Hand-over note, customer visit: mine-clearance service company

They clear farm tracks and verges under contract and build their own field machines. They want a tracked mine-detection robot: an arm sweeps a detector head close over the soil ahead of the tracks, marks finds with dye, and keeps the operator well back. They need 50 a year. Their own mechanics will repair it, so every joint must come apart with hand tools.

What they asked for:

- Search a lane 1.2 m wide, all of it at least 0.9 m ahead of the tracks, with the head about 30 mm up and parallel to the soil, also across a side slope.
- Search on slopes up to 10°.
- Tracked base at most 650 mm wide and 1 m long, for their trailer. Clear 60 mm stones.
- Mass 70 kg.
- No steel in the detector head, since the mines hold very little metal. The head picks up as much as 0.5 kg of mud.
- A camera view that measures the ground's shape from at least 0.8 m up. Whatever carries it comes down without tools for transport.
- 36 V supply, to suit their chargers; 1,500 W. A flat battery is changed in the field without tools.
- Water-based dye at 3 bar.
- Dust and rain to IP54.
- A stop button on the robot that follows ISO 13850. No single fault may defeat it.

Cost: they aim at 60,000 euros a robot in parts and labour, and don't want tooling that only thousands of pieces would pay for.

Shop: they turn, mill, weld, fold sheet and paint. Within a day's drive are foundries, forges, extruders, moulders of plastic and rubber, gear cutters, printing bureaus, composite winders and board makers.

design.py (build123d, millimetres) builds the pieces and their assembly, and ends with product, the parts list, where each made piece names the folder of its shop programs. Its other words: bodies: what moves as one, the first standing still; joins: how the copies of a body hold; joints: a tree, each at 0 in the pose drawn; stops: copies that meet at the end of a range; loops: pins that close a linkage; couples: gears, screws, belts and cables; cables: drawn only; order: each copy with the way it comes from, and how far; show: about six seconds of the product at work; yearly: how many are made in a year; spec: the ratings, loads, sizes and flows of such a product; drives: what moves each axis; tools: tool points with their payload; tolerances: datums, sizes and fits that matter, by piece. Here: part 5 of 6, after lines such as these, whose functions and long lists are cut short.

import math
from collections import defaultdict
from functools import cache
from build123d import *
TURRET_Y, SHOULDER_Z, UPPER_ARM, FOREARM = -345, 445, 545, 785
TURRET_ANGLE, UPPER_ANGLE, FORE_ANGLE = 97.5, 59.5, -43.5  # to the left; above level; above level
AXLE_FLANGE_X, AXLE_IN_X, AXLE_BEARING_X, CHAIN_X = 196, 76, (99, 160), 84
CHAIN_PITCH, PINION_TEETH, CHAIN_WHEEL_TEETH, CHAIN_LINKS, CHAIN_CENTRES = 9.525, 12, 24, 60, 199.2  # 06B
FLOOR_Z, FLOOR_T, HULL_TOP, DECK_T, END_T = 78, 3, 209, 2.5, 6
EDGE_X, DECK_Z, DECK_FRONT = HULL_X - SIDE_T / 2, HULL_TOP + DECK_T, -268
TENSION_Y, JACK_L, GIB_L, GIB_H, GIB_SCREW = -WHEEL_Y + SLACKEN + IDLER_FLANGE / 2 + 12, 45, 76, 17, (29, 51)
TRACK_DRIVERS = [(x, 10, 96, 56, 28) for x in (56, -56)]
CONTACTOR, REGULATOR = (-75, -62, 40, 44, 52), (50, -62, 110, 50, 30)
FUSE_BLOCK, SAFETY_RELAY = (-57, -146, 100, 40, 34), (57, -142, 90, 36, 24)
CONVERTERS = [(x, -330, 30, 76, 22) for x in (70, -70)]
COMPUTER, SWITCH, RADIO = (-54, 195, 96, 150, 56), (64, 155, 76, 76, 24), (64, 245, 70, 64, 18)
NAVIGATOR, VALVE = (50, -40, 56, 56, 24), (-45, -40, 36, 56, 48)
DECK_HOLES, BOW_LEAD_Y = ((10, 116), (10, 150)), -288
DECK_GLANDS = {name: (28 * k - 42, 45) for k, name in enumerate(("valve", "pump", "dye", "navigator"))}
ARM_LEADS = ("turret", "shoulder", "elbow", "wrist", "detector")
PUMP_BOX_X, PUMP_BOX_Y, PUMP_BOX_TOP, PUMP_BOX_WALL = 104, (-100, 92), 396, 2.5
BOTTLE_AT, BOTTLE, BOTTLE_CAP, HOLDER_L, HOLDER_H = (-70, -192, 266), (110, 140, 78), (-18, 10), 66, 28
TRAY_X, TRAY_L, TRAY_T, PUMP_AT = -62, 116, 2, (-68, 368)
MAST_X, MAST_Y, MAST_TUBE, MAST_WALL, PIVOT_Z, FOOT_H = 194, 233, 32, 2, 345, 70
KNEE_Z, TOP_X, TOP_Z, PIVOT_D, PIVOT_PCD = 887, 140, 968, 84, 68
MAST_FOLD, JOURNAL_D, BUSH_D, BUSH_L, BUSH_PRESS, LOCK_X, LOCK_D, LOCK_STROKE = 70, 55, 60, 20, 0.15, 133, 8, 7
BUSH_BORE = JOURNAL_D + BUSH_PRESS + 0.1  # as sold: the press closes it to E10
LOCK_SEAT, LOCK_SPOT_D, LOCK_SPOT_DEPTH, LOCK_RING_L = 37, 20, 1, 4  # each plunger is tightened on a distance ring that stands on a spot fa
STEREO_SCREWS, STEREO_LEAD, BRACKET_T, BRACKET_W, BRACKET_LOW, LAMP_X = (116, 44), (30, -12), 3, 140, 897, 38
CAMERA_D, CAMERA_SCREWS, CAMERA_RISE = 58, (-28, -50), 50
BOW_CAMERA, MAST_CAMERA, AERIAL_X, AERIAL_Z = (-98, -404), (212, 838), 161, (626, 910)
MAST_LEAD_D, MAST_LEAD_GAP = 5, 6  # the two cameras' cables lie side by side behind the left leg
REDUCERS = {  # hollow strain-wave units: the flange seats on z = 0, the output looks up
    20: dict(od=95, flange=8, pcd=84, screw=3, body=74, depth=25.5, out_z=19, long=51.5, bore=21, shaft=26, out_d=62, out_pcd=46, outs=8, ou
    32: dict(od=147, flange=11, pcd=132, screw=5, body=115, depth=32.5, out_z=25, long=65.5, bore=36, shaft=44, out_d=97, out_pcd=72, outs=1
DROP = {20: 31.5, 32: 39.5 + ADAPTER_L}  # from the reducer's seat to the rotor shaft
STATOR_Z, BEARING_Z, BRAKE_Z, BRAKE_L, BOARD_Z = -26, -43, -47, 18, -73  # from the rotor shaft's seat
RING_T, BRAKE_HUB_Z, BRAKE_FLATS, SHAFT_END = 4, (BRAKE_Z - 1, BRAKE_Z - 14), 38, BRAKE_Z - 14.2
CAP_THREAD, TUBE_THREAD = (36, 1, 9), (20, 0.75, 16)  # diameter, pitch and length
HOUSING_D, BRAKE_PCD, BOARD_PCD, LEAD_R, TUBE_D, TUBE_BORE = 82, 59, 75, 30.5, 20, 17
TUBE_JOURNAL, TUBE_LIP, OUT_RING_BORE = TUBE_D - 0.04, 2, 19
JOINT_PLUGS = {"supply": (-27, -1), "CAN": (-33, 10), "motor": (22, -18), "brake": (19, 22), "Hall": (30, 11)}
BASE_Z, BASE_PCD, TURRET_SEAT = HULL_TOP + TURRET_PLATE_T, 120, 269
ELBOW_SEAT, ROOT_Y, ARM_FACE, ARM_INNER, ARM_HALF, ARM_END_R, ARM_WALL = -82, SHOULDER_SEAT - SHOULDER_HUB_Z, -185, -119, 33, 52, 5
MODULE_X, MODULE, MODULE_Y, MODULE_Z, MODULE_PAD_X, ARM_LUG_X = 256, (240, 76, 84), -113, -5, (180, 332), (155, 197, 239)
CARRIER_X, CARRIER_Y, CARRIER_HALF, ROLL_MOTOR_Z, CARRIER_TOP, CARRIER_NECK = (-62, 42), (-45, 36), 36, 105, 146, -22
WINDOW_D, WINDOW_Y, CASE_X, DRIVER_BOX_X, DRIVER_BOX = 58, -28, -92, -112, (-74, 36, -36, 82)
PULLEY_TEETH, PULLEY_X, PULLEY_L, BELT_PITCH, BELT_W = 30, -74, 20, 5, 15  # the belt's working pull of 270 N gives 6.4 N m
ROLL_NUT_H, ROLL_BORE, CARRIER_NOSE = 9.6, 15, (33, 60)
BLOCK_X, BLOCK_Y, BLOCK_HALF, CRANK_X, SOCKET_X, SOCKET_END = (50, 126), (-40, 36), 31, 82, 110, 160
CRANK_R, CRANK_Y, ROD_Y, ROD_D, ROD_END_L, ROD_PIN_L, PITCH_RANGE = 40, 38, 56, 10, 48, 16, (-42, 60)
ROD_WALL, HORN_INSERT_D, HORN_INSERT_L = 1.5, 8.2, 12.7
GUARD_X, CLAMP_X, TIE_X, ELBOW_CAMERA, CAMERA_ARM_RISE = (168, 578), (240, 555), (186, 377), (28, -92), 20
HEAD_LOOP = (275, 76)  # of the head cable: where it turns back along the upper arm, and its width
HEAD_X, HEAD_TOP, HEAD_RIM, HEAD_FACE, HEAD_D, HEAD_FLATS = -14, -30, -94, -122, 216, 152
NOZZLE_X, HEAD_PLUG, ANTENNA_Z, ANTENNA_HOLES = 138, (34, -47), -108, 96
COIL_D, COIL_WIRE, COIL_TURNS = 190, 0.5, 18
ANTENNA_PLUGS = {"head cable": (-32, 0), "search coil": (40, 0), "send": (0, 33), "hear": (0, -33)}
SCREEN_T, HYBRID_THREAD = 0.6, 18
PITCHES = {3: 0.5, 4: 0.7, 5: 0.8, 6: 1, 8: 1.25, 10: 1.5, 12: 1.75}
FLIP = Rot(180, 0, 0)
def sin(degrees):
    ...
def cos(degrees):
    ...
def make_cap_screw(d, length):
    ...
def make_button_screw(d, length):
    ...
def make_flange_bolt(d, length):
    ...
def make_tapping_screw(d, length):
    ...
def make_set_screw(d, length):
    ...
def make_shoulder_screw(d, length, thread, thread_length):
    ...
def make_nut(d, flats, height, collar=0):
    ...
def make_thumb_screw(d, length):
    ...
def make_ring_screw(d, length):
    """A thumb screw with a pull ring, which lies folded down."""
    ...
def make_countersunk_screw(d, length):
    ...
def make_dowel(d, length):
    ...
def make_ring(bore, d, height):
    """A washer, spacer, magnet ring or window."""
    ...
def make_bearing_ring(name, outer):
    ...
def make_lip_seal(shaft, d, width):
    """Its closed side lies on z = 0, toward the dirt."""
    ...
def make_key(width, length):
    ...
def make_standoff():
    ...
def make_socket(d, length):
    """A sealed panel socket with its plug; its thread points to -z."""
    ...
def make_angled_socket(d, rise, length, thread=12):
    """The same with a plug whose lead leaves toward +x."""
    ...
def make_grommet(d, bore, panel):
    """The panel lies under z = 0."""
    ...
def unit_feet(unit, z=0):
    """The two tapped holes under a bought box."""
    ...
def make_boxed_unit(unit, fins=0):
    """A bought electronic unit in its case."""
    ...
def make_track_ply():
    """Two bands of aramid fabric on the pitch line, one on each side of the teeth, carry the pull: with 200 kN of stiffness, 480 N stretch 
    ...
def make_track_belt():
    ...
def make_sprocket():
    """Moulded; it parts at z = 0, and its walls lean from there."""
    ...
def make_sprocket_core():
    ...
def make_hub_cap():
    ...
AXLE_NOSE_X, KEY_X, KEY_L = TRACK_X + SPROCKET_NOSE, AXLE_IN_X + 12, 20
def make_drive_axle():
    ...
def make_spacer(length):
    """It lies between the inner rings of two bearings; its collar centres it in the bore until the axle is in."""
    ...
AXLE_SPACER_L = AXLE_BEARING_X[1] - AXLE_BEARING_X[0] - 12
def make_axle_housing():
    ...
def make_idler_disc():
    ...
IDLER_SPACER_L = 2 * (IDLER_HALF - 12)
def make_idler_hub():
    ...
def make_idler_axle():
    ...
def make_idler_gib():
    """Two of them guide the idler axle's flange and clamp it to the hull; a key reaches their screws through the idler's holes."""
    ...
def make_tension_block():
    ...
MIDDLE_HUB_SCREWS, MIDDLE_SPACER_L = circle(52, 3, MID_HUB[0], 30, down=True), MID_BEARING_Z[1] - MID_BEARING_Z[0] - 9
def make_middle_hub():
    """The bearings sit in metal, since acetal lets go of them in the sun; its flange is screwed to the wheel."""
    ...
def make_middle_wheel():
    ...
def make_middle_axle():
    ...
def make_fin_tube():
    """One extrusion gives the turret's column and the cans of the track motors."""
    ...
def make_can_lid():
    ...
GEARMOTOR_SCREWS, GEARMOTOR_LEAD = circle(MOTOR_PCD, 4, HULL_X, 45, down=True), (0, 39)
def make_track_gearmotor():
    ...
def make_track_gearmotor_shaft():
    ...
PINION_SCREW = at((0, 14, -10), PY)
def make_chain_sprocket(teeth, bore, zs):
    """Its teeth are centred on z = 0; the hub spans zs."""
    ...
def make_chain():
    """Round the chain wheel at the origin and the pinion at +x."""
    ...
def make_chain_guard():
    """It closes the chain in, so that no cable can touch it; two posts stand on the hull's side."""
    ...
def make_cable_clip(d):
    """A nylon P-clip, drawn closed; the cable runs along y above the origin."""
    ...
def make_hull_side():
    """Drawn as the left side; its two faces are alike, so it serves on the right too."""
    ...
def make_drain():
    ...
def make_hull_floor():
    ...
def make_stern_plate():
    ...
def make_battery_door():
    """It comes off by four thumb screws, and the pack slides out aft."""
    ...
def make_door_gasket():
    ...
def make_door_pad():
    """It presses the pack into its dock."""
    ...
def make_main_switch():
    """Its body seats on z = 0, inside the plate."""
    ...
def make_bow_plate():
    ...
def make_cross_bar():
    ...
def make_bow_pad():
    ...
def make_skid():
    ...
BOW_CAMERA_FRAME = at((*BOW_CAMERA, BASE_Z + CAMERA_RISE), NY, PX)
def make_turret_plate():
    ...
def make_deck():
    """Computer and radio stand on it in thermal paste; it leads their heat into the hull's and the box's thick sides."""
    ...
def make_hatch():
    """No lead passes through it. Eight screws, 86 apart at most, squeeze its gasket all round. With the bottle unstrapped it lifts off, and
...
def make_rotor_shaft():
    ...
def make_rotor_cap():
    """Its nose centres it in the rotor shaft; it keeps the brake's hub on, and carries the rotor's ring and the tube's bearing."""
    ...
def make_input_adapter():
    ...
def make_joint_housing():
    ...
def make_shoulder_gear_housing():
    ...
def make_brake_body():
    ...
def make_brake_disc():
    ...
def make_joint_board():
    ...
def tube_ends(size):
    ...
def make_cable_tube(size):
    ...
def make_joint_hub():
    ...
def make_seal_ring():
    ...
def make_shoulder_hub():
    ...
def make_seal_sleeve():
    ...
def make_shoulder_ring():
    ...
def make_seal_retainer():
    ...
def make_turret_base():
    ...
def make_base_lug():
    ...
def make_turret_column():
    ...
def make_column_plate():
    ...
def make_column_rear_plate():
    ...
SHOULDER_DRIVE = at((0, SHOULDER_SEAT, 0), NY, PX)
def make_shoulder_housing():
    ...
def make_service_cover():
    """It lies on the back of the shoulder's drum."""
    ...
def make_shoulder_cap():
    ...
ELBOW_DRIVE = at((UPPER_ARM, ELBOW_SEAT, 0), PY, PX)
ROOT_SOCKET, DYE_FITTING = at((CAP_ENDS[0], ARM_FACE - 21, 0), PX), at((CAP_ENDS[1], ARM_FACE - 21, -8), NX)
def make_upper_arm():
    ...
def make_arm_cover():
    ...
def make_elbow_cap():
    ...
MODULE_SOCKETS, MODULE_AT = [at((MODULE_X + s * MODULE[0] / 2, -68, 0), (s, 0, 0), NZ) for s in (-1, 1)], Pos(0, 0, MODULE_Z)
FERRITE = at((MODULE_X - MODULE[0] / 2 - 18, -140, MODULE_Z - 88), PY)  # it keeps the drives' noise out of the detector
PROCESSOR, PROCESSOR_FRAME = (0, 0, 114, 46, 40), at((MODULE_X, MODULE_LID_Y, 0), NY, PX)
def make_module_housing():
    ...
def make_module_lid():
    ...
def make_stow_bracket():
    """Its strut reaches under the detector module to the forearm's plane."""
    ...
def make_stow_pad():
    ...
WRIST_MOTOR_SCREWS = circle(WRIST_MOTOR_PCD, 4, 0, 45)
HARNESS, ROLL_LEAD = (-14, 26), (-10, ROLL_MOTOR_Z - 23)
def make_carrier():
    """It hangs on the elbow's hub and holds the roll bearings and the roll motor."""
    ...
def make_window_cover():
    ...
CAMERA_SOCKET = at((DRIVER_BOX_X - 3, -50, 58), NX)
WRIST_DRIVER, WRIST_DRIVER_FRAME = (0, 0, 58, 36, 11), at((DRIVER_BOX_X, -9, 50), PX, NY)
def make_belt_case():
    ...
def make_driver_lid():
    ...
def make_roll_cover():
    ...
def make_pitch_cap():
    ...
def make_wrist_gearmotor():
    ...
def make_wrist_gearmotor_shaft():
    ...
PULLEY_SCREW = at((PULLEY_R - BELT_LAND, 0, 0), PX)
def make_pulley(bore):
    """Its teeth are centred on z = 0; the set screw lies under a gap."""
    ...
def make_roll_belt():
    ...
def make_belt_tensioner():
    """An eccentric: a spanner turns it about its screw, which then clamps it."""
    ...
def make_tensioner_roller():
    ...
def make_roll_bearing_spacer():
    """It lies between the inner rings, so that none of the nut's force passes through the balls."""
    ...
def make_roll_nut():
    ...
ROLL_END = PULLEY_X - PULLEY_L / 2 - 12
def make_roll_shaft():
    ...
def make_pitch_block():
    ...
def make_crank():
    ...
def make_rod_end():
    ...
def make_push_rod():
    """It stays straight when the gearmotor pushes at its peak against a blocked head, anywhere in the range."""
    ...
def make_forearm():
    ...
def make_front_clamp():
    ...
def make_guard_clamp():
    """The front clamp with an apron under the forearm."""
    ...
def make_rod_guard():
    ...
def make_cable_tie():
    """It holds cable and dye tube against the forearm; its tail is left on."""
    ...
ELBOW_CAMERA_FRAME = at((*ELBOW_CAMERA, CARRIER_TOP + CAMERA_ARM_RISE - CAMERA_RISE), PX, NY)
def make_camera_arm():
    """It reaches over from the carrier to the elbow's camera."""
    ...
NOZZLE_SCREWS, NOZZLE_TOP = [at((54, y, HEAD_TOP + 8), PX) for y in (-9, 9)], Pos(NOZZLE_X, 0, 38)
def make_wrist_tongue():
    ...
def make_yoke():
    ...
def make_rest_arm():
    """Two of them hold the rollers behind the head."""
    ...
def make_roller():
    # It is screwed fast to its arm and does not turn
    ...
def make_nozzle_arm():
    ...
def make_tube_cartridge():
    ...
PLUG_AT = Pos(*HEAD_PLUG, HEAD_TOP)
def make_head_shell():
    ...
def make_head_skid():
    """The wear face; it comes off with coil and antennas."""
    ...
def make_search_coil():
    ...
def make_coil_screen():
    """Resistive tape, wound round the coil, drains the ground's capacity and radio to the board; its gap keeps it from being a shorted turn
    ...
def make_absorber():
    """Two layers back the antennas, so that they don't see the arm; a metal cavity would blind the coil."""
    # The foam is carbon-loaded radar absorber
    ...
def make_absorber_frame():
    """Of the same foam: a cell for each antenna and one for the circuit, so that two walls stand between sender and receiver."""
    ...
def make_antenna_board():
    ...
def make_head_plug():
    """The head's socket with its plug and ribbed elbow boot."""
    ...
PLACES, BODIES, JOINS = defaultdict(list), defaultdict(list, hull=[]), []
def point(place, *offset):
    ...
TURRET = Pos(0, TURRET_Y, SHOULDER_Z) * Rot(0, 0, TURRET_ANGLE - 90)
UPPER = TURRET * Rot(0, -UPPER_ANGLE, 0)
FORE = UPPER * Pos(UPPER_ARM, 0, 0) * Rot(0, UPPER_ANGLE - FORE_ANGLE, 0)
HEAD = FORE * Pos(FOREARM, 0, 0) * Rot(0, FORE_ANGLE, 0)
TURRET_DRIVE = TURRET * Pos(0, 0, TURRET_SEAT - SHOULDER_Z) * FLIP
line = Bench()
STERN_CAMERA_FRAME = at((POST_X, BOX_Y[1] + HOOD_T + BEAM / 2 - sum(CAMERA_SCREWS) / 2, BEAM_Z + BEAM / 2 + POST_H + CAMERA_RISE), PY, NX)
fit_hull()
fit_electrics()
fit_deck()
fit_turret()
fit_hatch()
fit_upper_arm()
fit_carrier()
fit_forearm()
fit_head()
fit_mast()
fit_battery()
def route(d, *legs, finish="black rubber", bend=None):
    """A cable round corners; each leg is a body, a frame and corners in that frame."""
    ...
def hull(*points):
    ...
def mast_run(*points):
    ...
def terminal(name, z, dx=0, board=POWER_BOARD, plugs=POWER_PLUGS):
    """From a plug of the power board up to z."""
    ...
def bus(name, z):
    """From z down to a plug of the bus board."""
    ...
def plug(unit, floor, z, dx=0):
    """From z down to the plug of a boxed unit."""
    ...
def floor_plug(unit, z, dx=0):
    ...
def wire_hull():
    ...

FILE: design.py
def wire_deck():
    def down(hole, k, top, low):
        """Through one of the two holes under the rear box: in its middle."""
        x, y = DECK_HOLES[hole]
        return [(x + 6 * cos(72 * k) * bool(k), y + 6 * sin(72 * k) * bool(k), z) for z in (top, low)]

    def through(name, low, top):
        """Up through a gland into the pump box."""
        return [(*DECK_GLANDS[name], z) for z in (low, top)]
    for k, d, button, tail, dx in ((1, 5, STOP_BUTTON, -47, 9), (3, 3, RESET_BUTTON, -35, 3)):
        x, _, z = point(button)
        route(d, hull(*floor_plug(SAFETY_RELAY, 178, dx)[::-1], (30, 20, 178), (10, 80, 195), *down(1, k, 335, 195)[::-1], (x, 205, z), point(button, 0, 0, tail)))
    route(3, hull(*terminal("signals", 182), (0, 20, 182), (0, 80, 197), *down(1, 4, 282, 197)[::-1], *plug(COMPUTER, DECK_Z, 282, -2)))
    route(6, hull(*terminal("deck", 176), *down(0, 0, 300, 176)[::-1], *plug(COMPUTER, DECK_Z, 300, 6)))
    route(5, hull(*plug(COMPUTER, DECK_Z, 315, -6)[::-1], *plug(SWITCH, DECK_Z, 315, -9)))
    route(4, hull(*plug(SWITCH, DECK_Z, 256, 9)[::-1], *plug(RADIO, DECK_Z, 256, -6)))
    route(3, hull(*plug(SWITCH, DECK_Z, 262, -4)[::-1], *down(0, 5, 262, 190), *through("navigator", 190, 258), *plug(NAVIGATOR, DECK_Z, 258)))
    route(3, hull(*plug(COMPUTER, DECK_Z, 290, 2)[::-1], *down(0, 1, 290, 188), *bus("computer", 188)))
    for k, name, z in ((3, "camera", 166), (4, "radar", 171)):
        route(4, hull(*plug(SWITCH, DECK_Z, z + 110, 4 * k - 22)[::-1], *down(0, k, z + 110, z), *bus(name, z)))
    route(3, hull(*plug(SWITCH, DECK_Z, 270, -1)[::-1], *down(0, 2, 270, 192), (-30, 0, 192), (BOW_CAMERA[0], BOW_LEAD_Y, 192), (BOW_CAMERA[0], BOW_LEAD_Y, BASE_Z + CAMERA_RISE), point(BOW_CAMERA_FRAME, 0, 0, -46)))
    # The marking kit: bottle, pump, valve.
    (lead, hose), (pump_x, pump_z), wall = (point(gland)[0] for gland in PUMP_GLANDS), PUMP_AT, PUMP_BOX_Y[0]
    route(3, hull(*terminal("marking", 184, -4), *through("valve", 184, 275), *plug(VALVE, DECK_Z, 275)))
    route(3, hull(*terminal("marking", 187, 4), *through("pump", 187, pump_z), (lead, wall + 30, pump_z), (lead, wall - 28, pump_z), (pump_x + 38, wall - 28, pump_z)))
    cap = point(Pos(*BOTTLE_AT), *BOTTLE_CAP, BOTTLE[2] + 15)
    route(4, hull(cap, (*cap[:2], pump_z + 8), (-126, wall - 62, pump_z + 4), (-126, wall - 30, pump_z), (pump_x - 38, wall - 30, pump_z)), finish="white plastic")
    route(4, hull((pump_x + 38, wall - 42, pump_z), (hose, wall - 42, pump_z), (hose, wall + 40, pump_z), (VALVE[0], VALVE[1] - 12, 310), (VALVE[0], VALVE[1] - 12, DECK_Z + VALVE[4])), finish="white plastic")
    # Through the hood's glands: stern camera, aerial, stereo camera, mast camera.
    stern, aerial, stereo, mast = (point(gland) for gland in BOX_GLANDS)
    inside = [[(a, b - 22, 290), (a, b - 22, c)] for a, b, c in (stern, aerial, stereo)]
    lens = point(STERN_CAMERA_FRAME, 0, 0, -96)
    route(4, hull(*plug(SWITCH, DECK_Z, 330, 2)[::-1], (stern[0], stern[1] - 22, 335), inside[0][1], (stern[0], stern[1] + 30, stern[2]), (stern[0] + 6, stern[1] + 30, 420), (stern[0], lens[1] - 14, 470), (lens[0], lens[1] - 14, lens[2]), point(STERN_CAMERA_FRAME, 0, 0, -46)))
    route(4, hull(*plug(RADIO, DECK_Z, 262, 6)[::-1], *inside[1], (aerial[0], aerial[1] + 30, aerial[2]), (130, 300, 440)), mast_run((AERIAL_X, MAST_Y, 520), (AERIAL_X, MAST_Y, AERIAL_Z[0] - 34)), bend=16)
    behind, lead = MAST_Y + (MAST_TUBE + MAST_LEAD_D) / 2, STEREO * Pos(*STEREO_LEAD)
    route(MAST_LEAD_D, hull(*plug(SWITCH, DECK_Z, 280, 5)[::-1], (stereo[0], stereo[1] - 22, 280), inside[2][1], (stereo[0], stereo[1] + 46, stereo[2]), (150, 310, 430)), mast_run((MAST_X, behind, 490), (MAST_X, behind, KNEE_Z), (TOP_X + 10, behind, 935), (60, behind, 940)),
          ("mast", lead, (0, 0, -45), (0, 0, 6), (0, 4, 18)))
    route(4, hull(*plug(SWITCH, DECK_Z, 270, 11)[::-1], (mast[0], mast[1] - 34, 270), (mast[0], mast[1] - 34, mast[2]), (mast[0], mast[1] + 34, mast[2]), (150, 304, 420)),
          mast_run((MAST_X - MAST_LEAD_GAP, behind, 490), (MAST_X - MAST_LEAD_GAP, behind, KNEE_Z), (TOP_X + 7, behind, 930), (80, behind, 932), (28, MAST_CAMERA[0] + 98, 905)),
          ("mast", MAST_CAMERA_FRAME, (-28, 36, -104), (0, 36, -116), (0, 0, -116), (0, 0, -46)))
    for lamp in LAMPS:
        route(2, ("mast", STEREO * lamp, (0, 0.5, 28 - STEREO_FRONT), (0, 0.5, -3)))


def joint_board(frame, size):
    return frame * Pos(0, 0, BOARD_Z - DROP[size]) * FLIP


def onto(name, height):
    return (*JOINT_PLUGS[name], height), (*JOINT_PLUGS[name], 7)


def wire_joint(body, frame, size):
    board = joint_board(frame, size)
    route(3, (body, board, (LEAD_R, -1.2, BOARD_Z - STATOR_Z + 7.5), (LEAD_R, -1.2, 18), *onto("motor", 18)))
    route(2, (body, board, (LEAD_R - 3, 1.6, -14), (LEAD_R, 1.6, -6), (LEAD_R, 1.6, 16), *onto("brake", 16)))
    route(1.5, (body, board, (LEAD_R + 1.7, 0.9, BOARD_Z - STATOR_Z + 5), (LEAD_R + 1.7, 0.9, 13), *onto("Hall", 13)))


def strand(k):
    """The k-th of the six strands that climb through the turret, from under it to the shoulder's rear."""
    a, b, swing = 4.8 * cos(60 * k), 4.8 * sin(60 * k), (0, -14, -7, 0, 7, 14)[k]
    x, z = 45.5 * sin(swing), -45.5 * cos(swing)
    foot = point(TURRET, a, b, 170 + 2 * k - SHOULDER_Z)
    return hull(foot, (*foot[:2], 240)), ("turret", TURRET, (a, b, -80), *([(x, b, z), (x, 78, z)] if k else [(a, b, -48)]))


def through_shoulder(k):
    a, b = 4 * cos(90 * k + 45), 4 * sin(90 * k + 45)
    x, _, z = Vector(a, 0, b).rotate(Axis.Y, UPPER_ANGLE)
    return ("turret", TURRET, (a, 78, b), (a, 40, b)), ("upper arm", UPPER, (x, ROOT_Y + 6, z), (x, -172 if k != 4 else ARM_FACE - 21, z))


def wire_arm():
    for body, frame, size in (("turret", TURRET_DRIVE, 20), ("turret", TURRET * SHOULDER_DRIVE, 32), ("upper arm", UPPER * ELBOW_DRIVE, 20)):
        wire_joint(body, frame, size)
        route(2, (body, joint_board(frame, size), (*JOINT_PLUGS["supply"], 18), *onto("CAN", 18)))
    start = [hull(*bus(name, 135)[::-1]) for name in ARM_LEADS]
    route(4, start[0], *strand(0), ("turret", joint_board(TURRET_DRIVE, 20), *onto("supply", 23.5)))
    route(4, start[1], *strand(1), ("turret", joint_board(TURRET * SHOULDER_DRIVE, 32), *onto("supply", 31)))
    elbow = joint_board(UPPER * ELBOW_DRIVE, 20)
    route(4, start[2], *strand(2), *through_shoulder(2), ("upper arm", UPPER, (465, -172, 2), (485, -208, 2)), ("upper arm", elbow, *onto("supply", 21.5)))
    route(4, start[3], *strand(3), *through_shoulder(3), ("upper arm", UPPER, (465, -172, 12), (490, -215, 12), (UPPER_ARM, -215, 0), (UPPER_ARM, -180, 0)),
          ("elbow carrier", FORE, (0, -52, 0), (0, -34, 0), (-4, -19, 23), (-14, *HARNESS), (DRIVER_BOX_X + 9.5, *HARNESS)))
    route(4, start[4], *strand(4), *through_shoulder(4), ("upper arm", UPPER * ROOT_SOCKET, (0, 0, -7)))
    x, y, z = point(DYE_FITTING, 0, 0, -7)
    valve, gland = (VALVE[0], VALVE[1] + 12), DECK_GLANDS["dye"]
    route(4, hull((*valve, DECK_Z + VALVE[4]), (*valve, 290), (*gland, 290), (*gland, 180), (-3, -60, 194), (-3, -280, 194)), *strand(5), *through_shoulder(5), ("upper arm", UPPER, (x + 24, -172, z), (x + 24, y, z), (x, y, z)), finish="white plastic")
    # Wrist motors and elbow camera, from the wrist driver.
    face = DRIVER_BOX_X + WRIST_DRIVER[4]
    y, z = ROLL_LEAD
    route(3, ("elbow carrier", FORE, (face, y, 66), (face + 9, y, 70), (CARRIER_X[0] - 8, y, 70), (CARRIER_X[0] + 3.5, y, z), (CARRIER_NECK + 4, y, z), (CARRIER_NECK + 16, 0.8 * y, z + 4.6)))
    route(3, ("elbow carrier", FORE, (DRIVER_BOX_X + 5, 0, 22), (DRIVER_BOX_X + 5, 0, 0), (PULLEY_X, 0, 0)), ("forearm", FORE, (CARRIER_X[1], 0, 0), (CRANK_X - 20, 0, 0)))
    route(3, ("elbow carrier", FORE, (face - 2, -38, 40), (face - 2, -50, 40), (face + 4, -50, 50), point(CAMERA_SOCKET, 0, 0, -7)))
    _, y, z = point(CAMERA_SOCKET)
    route(5, ("elbow carrier", FORE, point(CAMERA_SOCKET, 0, 0, 34), (DRIVER_BOX_X - 62, y, z)), ("elbow carrier", FORE * ELBOW_CAMERA_FRAME, (0, 10, -190), (0, 0, -130), (0, 0, -46)), bend=30)


def wire_detector():
    near, far = (UPPER * MODULE_AT * socket for socket in MODULE_SOCKETS)
    route(9, ("upper arm", UPPER, point(ROOT_SOCKET, 0, 0, 34), (165, ARM_FACE - 21, 0), (168, -200, -78), point(FERRITE, 0, 0, -20)), ("upper arm", near, (88, 0, 18), (30, 0, 18)), bend=36)
    for socket, d, y in ((near, 4, 0), (far, 4, 0), (far, 1.8, 3.5), (far, 1.8, 6)):
        route(d, ("upper arm", socket, (0, y, -7), (0, y, (PROCESSOR[2] - MODULE[0]) / 2)))
    tip = PLUG_AT * Pos(0, 0, 58) * Rot(0, -48, 0)
    # The head cable hangs in a loop under the upper arm, which pays out as the elbow straightens.
    x, y, z = point(MODULE_AT * MODULE_SOCKETS[1], 30, 0, 18)
    end, width = HEAD_LOOP
    route(9, ("upper arm", UPPER, (x, y, z), (x, y, z - width / 2), (end, y, z - width / 2), (end, y, z - 1.5 * width)),
          ("forearm", FORE, (118, -50, -78), (122, -54, -4), (150, -36, 11), (TIE_X[0] - 12, -31.5, 11), (TIE_X[1] + 25, -31.5, 11), (462, -32, 52), (520, 12, 72), (592, 36, 68), (596, 36, -30), (612, 30, -120)),
          ("head", HEAD, (-135, -20, 28), (-80, -47, 92)), ("head", HEAD * tip, (0, 0, 84), (0, 0, 48)), bend=45)
    x, y, z = point(DYE_FITTING, 0, 0, 24)
    route(4, ("upper arm", UPPER, (x, y, z), (335, y, z), (310, -185, 92), (390, -80, 84), (428, -62, -20), (412, -48, -84)),
          ("forearm", FORE, (268, -8, -153), (104, -34, -80), (114, -58, 0), (148, -34, 20), (TIE_X[0] - 12, -28.3, 18.5), (TIE_X[1] + 25, -28.3, 18.5), (462, -27, 58), (520, 16, 80), (584, 42, 76), (588, 42, -30), (606, 36, -128)),
          ("head", HEAD, (-135, -28, 22), (-80, -60, 62), (40, -40, 100), (NOZZLE_X, 0, 96), point(NOZZLE_TOP, 0, 0, -10)), finish="white plastic", bend=45)
    (x, _), head = ANTENNA_PLUGS["head cable"], HEAD * Pos(HEAD_X, 0, 0)
    px, py = HEAD_PLUG[0] - HEAD_X, HEAD_PLUG[1]
    route(3, ("head", head, (px, py, HEAD_TOP - 9), (px, py, -49), (x, 0, -49), (x, 0, ANTENNA_Z + 7)))
    for name in ("send", "hear"):  # the coaxial lines pass under the absorber's walls, square to their antennas
        u, v = ANTENNA_PLUGS[name]
        s = math.copysign(1, v)
        route(1.5, ("head", head, (px, py + 4 * s, HEAD_TOP - 9), (px, py + 4 * s, -49), (x + 7, 5 * s, -49), (x + 7, 5 * s, ANTENNA_Z + 9), (u, 14 * s, ANTENNA_Z + 7), (u, 20 * s, ANTENNA_Z + 2.6), (u, v, ANTENNA_Z + 2.6)))
    x, y = ANTENNA_PLUGS["search coil"]
    route(2, ("head", head, (x, y, ANTENNA_Z + 7), (x, y, ANTENNA_Z + 17), (x + 10, y, ANTENNA_Z + 11), (61, y, ANTENNA_Z + 8), (65, y, ANTENNA_Z + 2), (COIL_D / 2, y, ANTENNA_Z + 2), (COIL_D / 2, y, HEAD_FACE + 12)))


wire_hull()
wire_deck()
wire_arm()
wire_detector()


# ================================================================ The product

def placed(name, shape):
    return [place * shape for place in PLACES[name]]


if __name__ == "__main__":
    assembly = Compound(children=[
        *placed("Hull floor", make_hull_floor()),  # Hull floor
        *placed("Hull side", make_hull_side()),  # Hull side
        *placed("Stern plate", make_stern_plate()),  # Stern plate
        *placed("Bow plate", make_bow_plate()),  # Bow plate
        *placed("Skid", make_skid()),  # Skid
        *placed("Bow pad", make_bow_pad()),  # Bow pad
        *placed("Cross bar", make_cross_bar()),  # Cross bar
        *placed("Turret plate", make_turret_plate()),  # Turret plate
        *placed("Deck", make_deck()),  # Deck
        *placed("Hatch", make_hatch()),  # Hatch
        *placed("Hatch ledge", make_hatch_ledge()),  # Hatch ledge
        *placed("Hatch gasket", make_hatch_gasket()),  # Hatch gasket
        *placed("Battery door", make_battery_door()),  # Battery door
        *placed("Door gasket", make_door_gasket()),  # Door gasket
        *placed("Battery strap", make_battery_strap()),  # Battery strap
        *placed("Battery chock", make_battery_chock()),  # Battery chock
        *placed("Power board", make_power_board()),  # Power board
        *placed("Bus board", make_bus_board()),  # Bus board
        *placed("Track belt", make_track_belt()),  # Track belt
        *placed("Track ply", make_track_ply()),  # Track ply
        *placed("Sprocket", make_sprocket()),  # Sprocket
        *placed("Sprocket core", make_sprocket_core()),  # Sprocket core
        *placed("Hub cap", make_hub_cap()),  # Hub cap
        *placed("Drive axle", make_drive_axle()),  # Drive axle
        *placed("Axle housing", make_axle_housing()),  # Axle housing
        *placed("Motor can", make_fin_tube()),  # Motor can
        *placed("Can lid", make_can_lid()),  # Can lid
        *placed("Chain guard", make_chain_guard()),  # Chain guard
        *placed("Idler axle", make_idler_axle()),  # Idler axle
        *placed("Idler gib", make_idler_gib()),  # Idler gib
        *placed("Axle spacer", make_spacer(AXLE_SPACER_L)),  # Axle spacer
        *placed("Idler spacer", make_spacer(IDLER_SPACER_L)),  # Idler spacer
        *placed("Idler hub", make_idler_hub()),  # Idler hub
        *placed("Idler disc", make_idler_disc()),  # Idler disc
        *placed("Tension block", make_tension_block()),  # Tension block
        *placed("Middle axle", make_middle_axle()),  # Middle axle
        *placed("Middle wheel", make_middle_wheel()),  # Middle wheel
        *placed("Middle hub", make_middle_hub()),  # Middle hub

        *placed("Box side", make_box_side()),  # Box side
        *placed("Box rail", make_box_rail()),  # Box rail
        *placed("Box hood", make_box_hood()),  # Box hood
        *placed("Cradle", make_cradle()),  # Cradle
        *placed("Cradle pad", make_cradle_pad()),  # Cradle pad
        *placed("Mast stop", make_mast_stop()),  # Mast stop
        *placed("Camera post", make_camera_post()),  # Camera post
        *placed("Pump box", make_pump_box()),  # Pump box
        *placed("Pump box lid", make_pump_box_lid()),  # Pump box lid
        *placed("Bottle tray", make_bottle_tray()),  # Bottle tray
        *placed("Bottle holder", make_bottle_holder()),  # Bottle holder
        *placed("Mast drum", make_mast_drum()),  # Mast drum
        *placed("Mast hub", make_mast_hub()),  # Mast hub
        *placed("Mast foot", make_mast_foot()),  # Mast foot
        *placed("Mast leg", make_mast_tube("leg")),  # Mast leg
        *placed("Mast knee", make_mast_tube("knee")),  # Mast knee
        *placed("Mast top", make_mast_tube("top")),  # Mast top
        *placed("Stereo bracket", make_stereo_bracket()),  # Stereo bracket
        *placed("Stereo housing", make_stereo_housing()),  # Stereo housing
        *placed("Stereo back", make_stereo_back()),  # Stereo back
        *placed("Lens hood", make_lens_hood()),  # Lens hood
        *placed("Camera hanger", make_camera_hanger()),  # Camera hanger
        *placed("Camera body", make_camera_body()),  # Camera body
        *placed("Camera bezel", make_camera_bezel()),  # Camera bezel
        *placed("Camera back", make_camera_back()),  # Camera back
        *placed("Camera saddle", make_camera_saddle()),  # Camera saddle
        *placed("Rotor shaft", make_rotor_shaft()),  # Rotor shaft
        *placed("Rotor cap", make_rotor_cap()),  # Rotor cap
        *placed("Input adapter", make_input_adapter()),  # Input adapter
        *placed("Joint housing", make_joint_housing()),  # Joint housing
        *placed("Shoulder gear housing", make_shoulder_gear_housing()),  # Shoulder gear housing
        *placed("Joint board", make_joint_board()),  # Joint board
        *placed("Cable tube", make_cable_tube(20)),  # Cable tube
        *placed("Shoulder cable tube", make_cable_tube(32)),  # Shoulder cable tube
        *placed("Joint hub", make_joint_hub()),  # Joint hub
        *placed("Seal ring", make_seal_ring()),  # Seal ring
        *placed("Shoulder hub", make_shoulder_hub()),  # Shoulder hub
        *placed("Seal sleeve", make_seal_sleeve()),  # Seal sleeve
        *placed("Shoulder ring", make_shoulder_ring()),  # Shoulder ring
        *placed("Seal retainer", make_seal_retainer()),  # Seal retainer
        *placed("Turret base", make_turret_base()),  # Turret base
        *placed("Base lug", make_base_lug()),  # Base lug
        *placed("Turret column", make_turret_column()),  # Turret column
        *placed("Column plate", make_column_plate()),  # Column plate
        *placed("Column rear plate", make_column_rear_plate()),  # Column rear plate
        *placed("Shoulder housing", make_shoulder_housing()),  # Shoulder housing
        *placed("Shoulder cap", make_shoulder_cap()),  # Shoulder cap
        *placed("Service cover", make_service_cover()),  # Service cover
        *placed("Upper arm", make_upper_arm()),  # Upper arm
        *placed("Arm cover", make_arm_cover()),  # Arm cover
        *placed("Elbow cap", make_elbow_cap()),  # Elbow cap
        *placed("Module housing", make_module_housing()),  # Module housing
        *placed("Module lid", make_module_lid()),  # Module lid
        *placed("Stow bracket", make_stow_bracket()),  # Stow bracket
        *placed("Stow pad", make_stow_pad()),  # Stow pad
        *placed("Carrier", make_carrier()),  # Carrier
        *placed("Window cover", make_window_cover()),  # Window cover
        *placed("Belt case", make_belt_case()),  # Belt case
        *placed("Driver lid", make_driver_lid()),  # Driver lid
        *placed("Roll cover", make_roll_cover()),  # Roll cover
        *placed("Camera arm", make_camera_arm()),  # Camera arm
        *placed("Roll shaft", make_roll_shaft()),  # Roll shaft
        *placed("Roll bearing spacer", make_roll_bearing_spacer()),  # Roll bearing spacer
        *placed("Pitch block", make_pitch_block()),  # Pitch block
        *placed("Pitch cap", make_pitch_cap()),  # Pitch cap
        *placed("Crank", make_crank()),  # Crank
        *placed("Rod end", make_rod_end()),  # Rod end
        *placed("Head rod end", make_rod_end()),  # Head rod end
        *placed("Push rod", make_push_rod()),  # Push rod
        *placed("Forearm", make_forearm()),  # Forearm
        *placed("Guard clamp", make_guard_clamp()),  # Guard clamp
        *placed("Front clamp", make_front_clamp()),  # Front clamp
        *placed("Rod guard", make_rod_guard()),  # Rod guard
        *placed("Wrist tongue", make_wrist_tongue()),  # Wrist tongue
        *placed("Yoke", make_yoke()),  # Yoke
        *placed("Rest arm", make_rest_arm()),  # Rest arm
        *placed("Roller", make_roller()),  # Roller
        *placed("Nozzle arm", make_nozzle_arm()),  # Nozzle arm
        *placed("Head shell", make_head_shell()),  # Head shell
        *placed("Head skid", make_head_skid()),  # Head skid
        *placed("Search coil", make_search_coil()),  # Search coil
        *placed("Antenna board", make_antenna_board()),  # Antenna board
        *placed("Absorber", make_absorber()),  # Absorber
        *placed("Absorber frame", make_absorber_frame()),  # Absorber frame
        *placed("Coil screen", make_coil_screen()),  # Coil screen
        *placed("Turret reducer", make_reducer_housing(20)),  # Turret reducer
        *placed("Turret reducer output", make_reducer_output(20)),  # Turret reducer output
        *placed("Turret reducer input", make_reducer_input(20)),  # Turret reducer input
        *placed("Shoulder reducer", make_reducer_housing(32)),  # Shoulder reducer
        *placed("Shoulder reducer output", make_reducer_output(32)),  # Shoulder reducer output
        *placed("Shoulder reducer input", make_reducer_input(32)),  # Shoulder reducer input
        *placed("Elbow reducer", make_reducer_housing(20)),  # Elbow reducer
        *placed("Elbow reducer output", make_reducer_output(20)),  # Elbow reducer output
        *placed("Elbow reducer input", make_reducer_input(20)),  # Elbow reducer input
        *placed("Stator", make_stator()),  # Stator
        *placed("Rotor", make_rotor()),  # Rotor
        *placed("Brake", make_brake_body()),  # Brake
        *placed("Brake disc", make_brake_disc()),  # Brake disc
        *placed("Shoulder brake", make_brake_body()),  # Shoulder brake
        *placed("Shoulder brake disc", make_brake_disc()),  # Shoulder brake disc
        *placed("Rotor encoder ring", make_ring(40, 50, RING_T)),  # Rotor encoder ring
        *placed("Output encoder ring", make_ring(OUT_RING_BORE, 35, RING_T)),  # Output encoder ring
        *placed("Track gearmotor", make_track_gearmotor()),  # Track gearmotor
        *placed("Track gearmotor shaft", make_track_gearmotor_shaft()),  # Track gearmotor shaft
        *placed("Wrist gearmotor", make_wrist_gearmotor()),  # Wrist gearmotor
        *placed("Wrist gearmotor shaft", make_wrist_gearmotor_shaft()),  # Wrist gearmotor shaft
        *placed("Chain wheel", make_chain_sprocket(CHAIN_WHEEL_TEETH, 20, (AXLE_IN_X - CHAIN_X, AXLE_BEARING_X[0] - CHAIN_X))),  # Chain wheel
        *placed("Pinion", make_chain_sprocket(PINION_TEETH, 14, (-15, 6))),  # Pinion
        *placed("Chain", make_chain()),  # Chain
        *placed("Roll pulley", make_pulley(20)),  # Roll pulley
        *placed("Motor pulley", make_pulley(10)),  # Motor pulley
        *placed("Roll belt", make_roll_belt()),  # Roll belt
        *placed("Belt tensioner", make_belt_tensioner()),  # Belt tensioner
        *placed("Tensioner roller", make_tensioner_roller()),  # Tensioner roller
        *placed("Roll spacer", make_ring(20.1, 28, 2)),  # Roll spacer
        *placed("Middle spacer", make_ring(15.1, 19, MIDDLE_SPACER_L)),  # Middle spacer
        *placed("Roll nut", make_roll_nut()),  # Roll nut
        *placed("Bearing 6004 inner ring", make_bearing_ring("6004", False)),  # Bearing 6004 inner ring
        *placed("Bearing 6004 outer ring", make_bearing_ring("6004", True)),  # Bearing 6004 outer ring
        *placed("Bearing 6002 inner ring", make_bearing_ring("6002", False)),  # Bearing 6002 inner ring
        *placed("Bearing 6002 outer ring", make_bearing_ring("6002", True)),  # Bearing 6002 outer ring
        *placed("Bearing 6805 inner ring", make_bearing_ring("6805", False)),  # Bearing 6805 inner ring
        *placed("Bearing 6805 outer ring", make_bearing_ring("6805", True)),  # Bearing 6805 outer ring
        *placed("Bearing 6808 inner ring", make_bearing_ring("6808", False)),  # Bearing 6808 inner ring
        *placed("Bearing 6808 outer ring", make_bearing_ring("6808", True)),  # Bearing 6808 outer ring
        *placed("Bearing 6704 inner ring", make_bearing_ring("6704", False)),  # Bearing 6704 inner ring
        *placed("Bearing 6704 outer ring", make_bearing_ring("6704", True)),  # Bearing 6704 outer ring
        *placed("Mast bush", make_ring(BUSH_BORE, BUSH_D + BUSH_PRESS, BUSH_L)),  # Mast bush
        *placed("Plunger ring", make_ring(16.2, 19, LOCK_RING_L)),  # Plunger ring
        *placed("Index plunger", make_index_plunger()),  # Index plunger
        *placed("Index plunger pin", make_index_plunger_pin()),  # Index plunger pin
        *placed("Axle seal", make_lip_seal(25, 42, 7)),  # Axle seal
        *placed("Joint seal", make_lip_seal(60, 80, 8)),  # Joint seal
        *placed("Shoulder seal", make_lip_seal(130, 150, 10)),  # Shoulder seal
        *placed("Key 6x20", make_key(6, KEY_L)),  # Key 6x20
        *placed("Track driver", make_boxed_unit(TRACK_DRIVERS[0], 7)),  # Track driver
        *placed("Contactor", make_boxed_unit(CONTACTOR)),  # Contactor
        *placed("Shunt regulator", make_boxed_unit(REGULATOR)),  # Shunt regulator
        *placed("Fuse block", make_boxed_unit(FUSE_BLOCK)),  # Fuse block
        *placed("Safety relay", make_boxed_unit(SAFETY_RELAY)),  # Safety relay
        *placed("Converter 24 V", make_boxed_unit(CONVERTERS[0])),  # Converter 24 V
        *placed("Converter 12 V", make_boxed_unit(CONVERTERS[1])),  # Converter 12 V
        *placed("Computer", make_boxed_unit(COMPUTER)),  # Computer
        *placed("Network switch", make_boxed_unit(SWITCH)),  # Network switch
        *placed("Radio", make_boxed_unit(RADIO)),  # Radio
        *placed("Navigation unit", make_boxed_unit(NAVIGATOR)),  # Navigation unit
        *placed("Dye valve", make_boxed_unit(VALVE)),  # Dye valve
        *placed("Detector processor", make_boxed_unit(PROCESSOR)),  # Detector processor
        *placed("Wrist driver", make_boxed_unit(WRIST_DRIVER)),  # Wrist driver
        *placed("Battery", make_battery()),  # Battery
        *placed("Battery dock", make_battery_dock()),  # Battery dock
        *placed("Stop button", make_stop_button()),  # Stop button
        *placed("Reset button", make_reset_button()),  # Reset button
        *placed("Main switch", make_main_switch()),  # Main switch
        *placed("Foam pad", make_foam_pad()),  # Foam pad
        *placed("Door pad", make_door_pad()),  # Door pad
        *placed("Switch nut", make_nut(22, 27, 3)),  # Switch nut
        *placed("Panel nut", make_nut(12, 15, 2.8)),  # Panel nut
        *placed("Panel nut M18", make_nut(HYBRID_THREAD, 22, 3)),  # Panel nut M18
        *placed("Thumb screw M4x10", make_thumb_screw(4, 10)),  # Thumb screw M4x10
        *placed("Thumb screw M4x16", make_thumb_screw(4, 16)),  # Thumb screw M4x16
        *placed("Thumb screw M4x35", make_thumb_screw(4, 35)),  # Thumb screw M4x35
        *placed("Ring screw M4x12", make_ring_screw(4, 12)),  # Ring screw M4x12
        *placed("Dye pump", make_pump()),  # Dye pump
        *placed("Dye bottle", make_bottle()),  # Dye bottle
        *placed("Bottle cap", make_bottle_cap()),  # Bottle cap
        *placed("Bottle band", make_bottle_band()),  # Bottle band
        *placed("Camera module", make_camera_module()),  # Camera module
        *placed("Camera window", make_ring(0, 45.9, 2)),  # Camera window
        *placed("Stereo core", make_stereo_core()),  # Stereo core
        *placed("Lens window", make_ring(0, 40, 3)),  # Lens window
        *placed("Lamp", make_ring(0, 20, 4)),  # Lamp
        *placed("Aerial", make_aerial()),  # Aerial
        *placed("Aerial tie", make_aerial_tie()),  # Aerial tie
        *placed("Cable tie", make_cable_tie()),  # Cable tie
        *placed("Charge lead clip", make_cable_clip(5)),  # Charge lead clip
        *placed("Battery cable clip", make_cable_clip(8)),  # Battery cable clip
        *placed("Ferrite", make_ring(9, 19, 28)),  # Ferrite
        *placed("Panel socket", make_socket(18, 34)),  # Panel socket
        *placed("Module socket", make_angled_socket(20, 18, 30)),  # Module socket
        *placed("Hybrid socket", make_angled_socket(25, 18, 30, HYBRID_THREAD)),  # Hybrid socket
        *placed("Dye fitting", make_socket(17, 24)),  # Dye fitting
        *placed("Tube cartridge", make_tube_cartridge()),  # Tube cartridge
        *placed("Head plug", make_head_plug()),  # Head plug
        *placed("Gland", make_gland()),  # Gland
        *placed("Drain", make_drain()),  # Drain
        *placed("Tube plug", make_tube_plug()),  # Tube plug
        *placed("Standoff", make_standoff()),  # Standoff
        *placed("Wrist pin", make_shoulder_screw(12, 40, 10, 10)),  # Wrist pin
        *placed("Rod pin", make_shoulder_screw(8, ROD_PIN_L, 6, 9)),  # Rod pin
        *placed("Nylon screw M5x16", make_button_screw(5, 16)),  # Nylon screw M5x16
        *placed("Head screw 2.9x9.5", make_tapping_screw(2.9, 9.5)),  # Head screw 2.9x9.5
        *placed("Head screw 2.9x16", make_tapping_screw(2.9, 16)),  # Head screw 2.9x16
        *placed("Head screw 4.2x13", make_tapping_screw(4.2, 13)),  # Head screw 4.2x13
        *placed("Head screw 4.2x16", make_tapping_screw(4.2, 16)),  # Head screw 4.2x16
        *placed("Flange bolt M6x16", make_flange_bolt(6, 16)),  # Flange bolt M6x16
        *placed("Axle washer", make_ring(8.4, 28, 3.5)),  # Axle washer
        *placed("Washer M10", make_ring(10.3, 20, 3.5)),  # Washer M10
        *placed("Washer M12", make_ring(12.3, 24, 3.5)),  # Washer M12
        *placed("Lock nut M4", make_nut(4, 7, 3.2, 1.8)),  # Lock nut M4
        *placed("Thin nut M6", make_nut(6, 10, 3.2)),  # Thin nut M6
        *placed("Lock nut M10", make_nut(10, 16, 8.4, 3)),  # Lock nut M10
        *placed("Lock nut M12", make_nut(12, 18, 10.8, 3.6)),  # Lock nut M12
        *placed("Insert M10", make_ring(10, 13, 10)),  # Insert M10
        *placed("Insert M6", make_ring(6, HORN_INSERT_D, HORN_INSERT_L)),  # Insert M6
        *placed("Rivet nut M4", make_ring(4, 6, 10)),  # Rivet nut M4
        *placed("Rivet nut M5", make_ring(5, 7, 14)),  # Rivet nut M5
        *placed("Grommet", make_grommet(25, 19, DECK_T)),  # Grommet
        *placed("Dowel 3x12", make_dowel(3, 12)),  # Dowel 3x12
        *placed("Dowel 4x12", make_dowel(4, 12)),  # Dowel 4x12
        *placed("Countersunk screw M3x8", make_countersunk_screw(3, 8)),  # Countersunk screw M3x8
        *placed("Button screw M3x6", make_button_screw(3, 6)),  # Button screw M3x6
        *placed("Button screw M3x8", make_button_screw(3, 8)),  # Button screw M3x8
        *placed("Button screw M3x10", make_button_screw(3, 10)),  # Button screw M3x10
        *placed("Button screw M3x12", make_button_screw(3, 12)),  # Button screw M3x12
        *placed("Button screw M3x16", make_button_screw(3, 16)),  # Button screw M3x16
        *placed("Button screw M4x8", make_button_screw(4, 8)),  # Button screw M4x8
        *placed("Button screw M4x10", make_button_screw(4, 10)),  # Button screw M4x10
        *placed("Button screw M4x12", make_button_screw(4, 12)),  # Button screw M4x12
        *placed("Button screw M4x14", make_button_screw(4, 14)),  # Button screw M4x14
        *placed("Button screw M4x16", make_button_screw(4, 16)),  # Button screw M4x16
        *placed("Button screw M5x16", make_button_screw(5, 16)),  # Button screw M5x16
        *placed("Cap screw M3x8", make_cap_screw(3, 8)),  # Cap screw M3x8
        *placed("Cap screw M3x10", make_cap_screw(3, 10)),  # Cap screw M3x10
        *placed("Cap screw M3x14", make_cap_screw(3, 14)),  # Cap screw M3x14
        *placed("Cap screw M3x20", make_cap_screw(3, 20)),  # Cap screw M3x20
        *placed("Cap screw M3x25", make_cap_screw(3, 25)),  # Cap screw M3x25
        *placed("Cap screw M4x6", make_cap_screw(4, 6)),  # Cap screw M4x6
        *placed("Cap screw M4x10", make_cap_screw(4, 10)),  # Cap screw M4x10
        *placed("Cap screw M4x12", make_cap_screw(4, 12)),  # Cap screw M4x12
        *placed("Cap screw M4x14", make_cap_screw(4, 14)),  # Cap screw M4x14
        *placed("Cap screw M4x16", make_cap_screw(4, 16)),  # Cap screw M4x16
        *placed("Cap screw M4x20", make_cap_screw(4, 20)),  # Cap screw M4x20
        *placed("Cap screw M4x25", make_cap_screw(4, 25)),  # Cap screw M4x25
        *placed("Cap screw M4x30", make_cap_screw(4, 30)),  # Cap screw M4x30
        *placed("Cap screw M4x35", make_cap_screw(4, 35)),  # Cap screw M4x35
        *placed("Cap screw M4x40", make_cap_screw(4, 40)),  # Cap screw M4x40
        *placed("Cap screw M4x60", make_cap_screw(4, 60)),  # Cap screw M4x60
        *placed("Cap screw M5x16", make_cap_screw(5, 16)),  # Cap screw M5x16
        *placed("Cap screw M5x20", make_cap_screw(5, 20)),  # Cap screw M5x20
        *placed("Cap screw M5x25", make_cap_screw(5, 25)),  # Cap screw M5x25
        *placed("Cap screw M5x30", make_cap_screw(5, 30)),  # Cap screw M5x30
        *placed("Cap screw M5x35", make_cap_screw(5, 35)),  # Cap screw M5x35
        *placed("Cap screw M5x40", make_cap_screw(5, 40)),  # Cap screw M5x40
        *placed("Cap screw M5x80", make_cap_screw(5, 80)),  # Cap screw M5x80
        *placed("Cap screw M5x110", make_cap_screw(5, 110)),  # Cap screw M5x110
        *placed("Cap screw M6x14", make_cap_screw(6, 14)),  # Cap screw M6x14
        *placed("Cap screw M6x16", make_cap_screw(6, 16)),  # Cap screw M6x16
        *placed("Cap screw M6x20", make_cap_screw(6, 20)),  # Cap screw M6x20
        *placed("Cap screw M6x25", make_cap_screw(6, 25)),  # Cap screw M6x25
        *placed("Cap screw M8x20", make_cap_screw(8, 20)),  # Cap screw M8x20
        *placed("Set screw M3x6", make_set_screw(3, 6)),  # Set screw M3x6
        *placed("Set screw M3x8", make_set_screw(3, 8)),  # Set screw M3x8
        *placed("Set screw M4x10", make_set_screw(4, 10)),  # Set screw M4x10
        *placed("Set screw M4x6", make_set_screw(4, 6)),  # Set screw M4x6
        *placed("Set screw M5x6", make_set_screw(5, 6)),  # Set screw M5x6
        *placed("Set screw M5x8", make_set_screw(5, 8)),  # Set screw M5x8
        *placed("Set screw M6x45", make_set_screw(6, JACK_L)),  # Set screw M6x45
        *placed("Tapping screw 2.9x9.5", make_tapping_screw(2.9, 9.5)),  # Tapping screw 2.9x9.5
        *placed("Tapping screw 4.2x16", make_tapping_screw(4.2, 16)),  # Tapping screw 4.2x16
    ])

PLATE, SHEET, EXTRUSION, CASTING, STAINLESS = "aluminium 6061-T6", "aluminium 5052-H32", "aluminium 6063-T6", "aluminium A356", "stainless steel 303"
NYLON, ACETAL, LAMINATE = "PA12", "acetal (POM)", "phenolic laminate"
STRONG, TITANIUM = "aluminium 7075-T6", "titanium grade 2"
TAN, BLACK, GREEN, BLACK_PLASTIC, BARE = "#b5976a paint", "#232426 paint", "#3b5545 paint", "#232426 plastic", "aluminium"
TURRET_REDUCER = "strain wave reducer, hollow unit 20, 100 to 1, 40 N m, bore 21"
SHOULDER_REDUCER = "strain wave reducer, hollow unit 32, 160 to 1, 137 N m, bore 36"
ELBOW_REDUCER = "strain wave reducer, hollow unit 20, 160 to 1, 40 N m, bore 21"
JOINT_MOTOR = "frameless brushless motor 70 x 18, 36 V 200 W, 1.25 N m, with Hall sensors"
JOINT_BRAKE = "spring-applied hollow-shaft brake 36 V 12 W, 0.8 N m, bore 40 with two flats"  # 80 N m at the turret and 128 at the elbow, under the 147 that their reducers bear in a stop
SHOULDER_BRAKE = "spring-applied hollow-shaft brake 36 V 12 W, 1.5 N m, bore 40 with two flats"
PLUNGER = "index plunger M16 x 1.5, pin 8, sprung, with rest position, stainless"
BOTTLE_KIND = "flat tank 1 litre, HDPE, filler on top, with vented cap and dip tube"
TRACK_MOTOR = "brushless gear motor 36 V 400 W, 10 to 1, 13 N m, with spring brake and encoder"
WRIST_MOTOR = "brushless gear motor 36 V 20 W, 100 to 1, 5 N m, with absolute encoder"
BELT_TENSIONER = "eccentric belt tensioner, throw 2, with smooth roller 24 x 17 on ball bearings"
SCREW_STANDARDS = {"Cap": "ISO4762", "Button": "ISO7380", "Countersunk": "ISO10642", "Set": "ISO4026", "Tapping": "TAPPING"}


def made(material, finish, **more):
    return {"material": material, "finish": finish, **more}


def standard(name):
    return {"bought": name}


def bought(name, grams, finish="steel", **more):
    return {"bought": name, "grams": grams, "finish": finish, **more}


def tapped(d, depth, places, pitch=None):
    return [{"male": False, "d": d, "pitch": pitch or PITCHES[d], "from": point(p), "to": point(p, 0, 0, -depth)} for p in places]


def stud(d, length, pitch=None, z=0):
    return [{"male": True, "d": d, "pitch": pitch or PITCHES[d], "from": [0, 0, z], "to": [0, 0, z - length]}]


def boxed(name, grams, unit):
    return bought(name, grams, "dark grey paint", threads=tapped(4, 8, unit_feet((0, 0, *unit[2:]))))


def output_threads(size):
    r = REDUCERS[size]
    return tapped(r["out_screw"], 1.5 * r["out_screw"], output_screws(size, r["out_z"]))


def input_threads(size):
    r = REDUCERS[size]
    return tapped(r["in_screw"], 4.5, input_screws(size, r["out_z"] + 1 - r["long"]))


def tube_thread(size):
    d, pitch, length = TUBE_THREAD
    return stud(d, length - 3.5, pitch, tube_ends(size)[1] - 3.5)


def hub_thread(size):
    mouth = REDUCERS[size]["out_z"] + 2
    return tapped(TUBE_THREAD[0], tube_ends(size)[1] - 3 - mouth, [Pos(0, 0, mouth) * FLIP], TUBE_THREAD[1])


PIECES = {
    "Hull floor": made(PLATE, TAN),
    "Hull side": made(PLATE, TAN),
    "Stern plate": made(PLATE, TAN),
    "Bow plate": made(PLATE, TAN),
    "Skid": made(SHEET, BLACK),
    "Bow pad": made(ACETAL, BLACK_PLASTIC),
    "Cross bar": made(PLATE, BLACK),
    "Turret plate": made(PLATE, TAN),
    "Deck": made(PLATE, TAN),
    "Hatch": made(PLATE, TAN),
    "Hatch ledge": made(PLATE, BARE),
    "Hatch gasket": made("foam", "black rubber"),
    "Battery door": made(PLATE, TAN),
    "Door gasket": made("foam", "black rubber"),
    "Battery strap": made(SHEET, BARE),
    "Battery chock": made(PLATE, BARE),
    "Power board": made("FR4", "green plastic"),
    "Bus board": made("FR4", "green plastic"),
    "Track belt": made("rubber NR", "black rubber"),
    "Track ply": made("fabric", "#c9b25a plastic"),
    "Sprocket": made("PA6-GF30", BLACK_PLASTIC),
    "Sprocket core": made(PLATE, BARE),
    "Hub cap": made(PLATE, TAN, threads=stud(12, 15.85, z=-4.15)),
    "Drive axle": made(STAINLESS, "stainless steel", threads=tapped(12, 24, [Pos(0, 0, AXLE_NOSE_X)])),
    "Axle housing": made(PLATE, BLACK),
    "Motor can": made(EXTRUSION, BLACK),
    "Can lid": made(PLATE, BLACK),
    "Chain guard": made(NYLON, BLACK_PLASTIC),
    "Idler axle": made(STRONG, BLACK),
    "Idler gib": made(PLATE, BLACK),
    "Axle spacer": made(PLATE, BARE),
    "Idler spacer": made(PLATE, BARE),
    "Idler hub": made(PLATE, BLACK),
    "Idler disc": made(ACETAL, BLACK_PLASTIC),
    "Tension block": made(PLATE, BLACK),
    "Middle axle": made(STRONG, BLACK),
    "Middle wheel": made(ACETAL, BLACK_PLASTIC),
    "Middle hub": made(PLATE, BLACK),
    "Box side": made(PLATE, TAN),
    "Box rail": made(PLATE, TAN),
    "Box hood": made(SHEET, TAN),
    "Cradle": made(PLATE, TAN),
    "Cradle pad": made("rubber EPDM", "black rubber"),
    "Mast stop": made(EXTRUSION, TAN),
    "Camera post": made(SHEET, TAN),
    "Pump box": made("ASA", TAN),
    "Pump box lid": made("ASA", TAN),
    "Bottle tray": made(SHEET, TAN),
    "Bottle holder": made(SHEET, TAN),
    "Mast drum": made(PLATE, TAN),
    "Mast hub": made(PLATE, TAN),
    "Mast foot": made(PLATE, TAN),
    "Mast leg": made(PLATE, TAN),
    "Mast knee": made(PLATE, TAN),
    "Mast top": made(PLATE, TAN),
    "Stereo bracket": made(SHEET, TAN),
    "Stereo housing": made(PLATE, TAN),
    "Stereo back": made(PLATE, TAN),
    "Lens hood": made(PLATE, BLACK),
    "Camera hanger": made(NYLON, BLACK_PLASTIC),
    "Camera body": made(PLATE, BLACK),
    "Camera bezel": made(PLATE, BARE),
    "Camera back": made(PLATE, BARE),
    "Camera saddle": made(NYLON, BLACK_PLASTIC),
    "Rotor shaft": made(STAINLESS, "stainless steel", threads=tapped(CAP_THREAD[0], CAP_THREAD[2], [Pos(0, 0, SHAFT_END) * FLIP], CAP_THREAD[1])),
    "Rotor cap": made(PLATE, BARE, threads=stud(CAP_THREAD[0], 5.35, CAP_THREAD[1], SHAFT_END + 8.5)),
    "Input adapter": made(PLATE, BARE),
    "Joint housing": made(PLATE, TAN),
    "Shoulder gear housing": made(PLATE, TAN),
    "Joint board": made("FR4", "green plastic"),
    "Cable tube": made(PLATE, BARE, threads=tube_thread(20)),
    "Shoulder cable tube": made(PLATE, BARE, threads=tube_thread(32)),
    "Joint hub": made(PLATE, BARE, threads=hub_thread(20)),
    "Seal ring": made(PLATE, TAN),
    "Shoulder hub": made(PLATE, BARE, threads=hub_thread(32)),
    "Seal sleeve": made(STAINLESS, "stainless steel"),
    "Shoulder ring": made(PLATE, TAN),
    "Seal retainer": made(PLATE, TAN),
    "Turret base": made(PLATE, TAN),
    "Base lug": made(NYLON, TAN),
    "Turret column": made(EXTRUSION, TAN),
    "Column plate": made(NYLON, TAN),
    "Column rear plate": made(NYLON, TAN),
    "Shoulder housing": made(CASTING, TAN),
    "Shoulder cap": made(NYLON, TAN),
    "Service cover": made(NYLON, TAN),
    "Upper arm": made(CASTING, TAN),
    "Arm cover": made(NYLON, TAN),
    "Elbow cap": made(NYLON, TAN),
    "Module housing": made(PLATE, BLACK),
    "Module lid": made(PLATE, BLACK),
    "Stow bracket": made(NYLON, TAN),
    "Stow pad": made(NYLON, BLACK_PLASTIC),
    "Carrier": made(PLATE, TAN),
    "Window cover": made(PLATE, TAN),
    "Belt case": made(PLATE, TAN),
    "Driver lid": made(PLATE, TAN),
    "Roll cover": made(PLATE, TAN),
    "Camera arm": made(PLATE, TAN),
    "Roll shaft": made(STAINLESS, "stainless steel", threads=stud(20, 13, 1, ROLL_END + 13)),
    "Roll bearing spacer": made(PLATE, BARE),
    "Pitch block": made(PLATE, TAN),
    "Pitch cap": made(PLATE, TAN),
    "Crank": made(STRONG, TAN),
    "Rod end": made(NYLON, TAN),
    "Head rod end": made(NYLON, BLACK, folder="rod_end"),
    "Push rod": made(TITANIUM, TAN),
    "Forearm": made(LAMINATE, TAN),
    "Guard clamp": made(NYLON, BLACK),
    "Front clamp": made(NYLON, TAN),
    "Rod guard": made(NYLON, "#6f7268 plastic"),
    "Wrist tongue": made(NYLON, BLACK_PLASTIC),
    "Yoke": made(NYLON, BLACK_PLASTIC),
    "Rest arm": made(ACETAL, BLACK_PLASTIC),
    "Roller": made(ACETAL, "white plastic"),
    "Nozzle arm": made(NYLON, BLACK_PLASTIC),
    "Head shell": made(NYLON, GREEN),
    "Head skid": made(NYLON, GREEN),
    "Search coil": made("copper", "copper"),
    "Antenna board": made("FR4", "green plastic"),
    "Absorber": made("foam", "dark grey plastic"),
    "Absorber frame": made("foam", "dark grey plastic"),
    "Coil screen": bought("carbon-loaded screening tape, 1 kilohm a square, with drain wire", 9, "black plastic", material="fabric", flexible=True),
    "Turret reducer": bought(TURRET_REDUCER, 938),
    "Turret reducer output": bought(TURRET_REDUCER, 276, threads=output_threads(20)),
    "Turret reducer input": bought(TURRET_REDUCER, 120, threads=input_threads(20)),
    "Shoulder reducer": bought(SHOULDER_REDUCER, 3060),
    "Shoulder reducer output": bought(SHOULDER_REDUCER, 900, threads=output_threads(32)),
    "Shoulder reducer input": bought(SHOULDER_REDUCER, 400, threads=input_threads(32)),
    "Elbow reducer": bought(ELBOW_REDUCER, 938),
    "Elbow reducer output": bought(ELBOW_REDUCER, 276, threads=output_threads(20)),
    "Elbow reducer input": bought(ELBOW_REDUCER, 120, threads=input_threads(20)),
    "Stator": bought(JOINT_MOTOR, 273),
    "Rotor": bought(JOINT_MOTOR, 112),
    "Brake": bought(JOINT_BRAKE, 170),
    "Brake disc": bought(JOINT_BRAKE, 25),
    "Shoulder brake": bought(SHOULDER_BRAKE, 170),
    "Shoulder brake disc": bought(SHOULDER_BRAKE, 25),
    "Rotor encoder ring": bought("magnetic encoder ring 40 x 50 x 4, axial, 48 pole pairs of 1.5 mm", 12, "dark grey plastic"),
    "Output encoder ring": bought("magnetic nonius encoder ring 19 x 35 x 4, axial, 32 and 31 pole pairs of 1.5 mm", 11, "dark grey plastic"),
    "Track gearmotor": bought(TRACK_MOTOR, 1900, BLACK, threads=tapped(6, 12, GEARMOTOR_SCREWS)),
    "Track gearmotor shaft": bought(TRACK_MOTOR, 60),
    "Wrist gearmotor": bought(WRIST_MOTOR, 300, BLACK, threads=tapped(3, 7, WRIST_MOTOR_SCREWS)),
    "Wrist gearmotor shaft": bought(WRIST_MOTOR, 20),
    "Chain wheel": bought("sprocket 06B-1, 24 teeth, bore 20, keyway 6", 230),
    "Pinion": bought("sprocket 06B-1, 12 teeth, bore 14, keyway 5, set screw M5", 72, threads=tapped(5, 7, [PINION_SCREW])),
    "Chain": bought(f"roller chain 06B-1, simplex, {CHAIN_LINKS} pitches", 235, "blackened steel"),
    "Roll pulley": bought("timing pulley HTD 5M, 30 teeth, 15 mm belt, flanged, no hub, 20 mm bore", 70, BARE, threads=tapped(4, 13.3, [PULLEY_SCREW])),
    "Motor pulley": bought("timing pulley HTD 5M, 30 teeth, 15 mm belt, flanged, no hub, 10 mm bore with keyway", 83, BARE, threads=tapped(4, 16.9, [PULLEY_SCREW])),
    "Roll belt": bought("timing belt round-tooth 5 mm, 15 wide, endless, 370 long, 74 teeth", 19, "black rubber", material="rubber", flexible=True),
    "Belt tensioner": bought(BELT_TENSIONER, 22),
    "Tensioner roller": bought(BELT_TENSIONER, 24),
    "Roll spacer": bought("support ring DIN 988, 20 x 28 x 2", 5),
    "Middle spacer": bought("spacer sleeve 15.1 x 19 x 18, steel", 15),
    "Roll nut": bought("self-locking shaft nut GUK M20 x 1, with polyamide ring", 26, threads=tapped(20, ROLL_NUT_H, [Pos(0, 0, ROLL_NUT_H)], 1)),
    "Bearing 6004 inner ring": standard("BEARING 6004"),
    "Bearing 6004 outer ring": standard("BEARING 6004"),
    "Bearing 6002 inner ring": standard("BEARING 6002"),
    "Bearing 6002 outer ring": standard("BEARING 6002"),
    "Bearing 6805 inner ring": standard("BEARING 6805"),

    "Bearing 6805 outer ring": standard("BEARING 6805"),
    "Bearing 6808 inner ring": bought("thin-section ball bearing 6808-2RS, 40 x 52 x 7", 14),
    "Bearing 6808 outer ring": bought("thin-section ball bearing 6808-2RS, 40 x 52 x 7", 18),
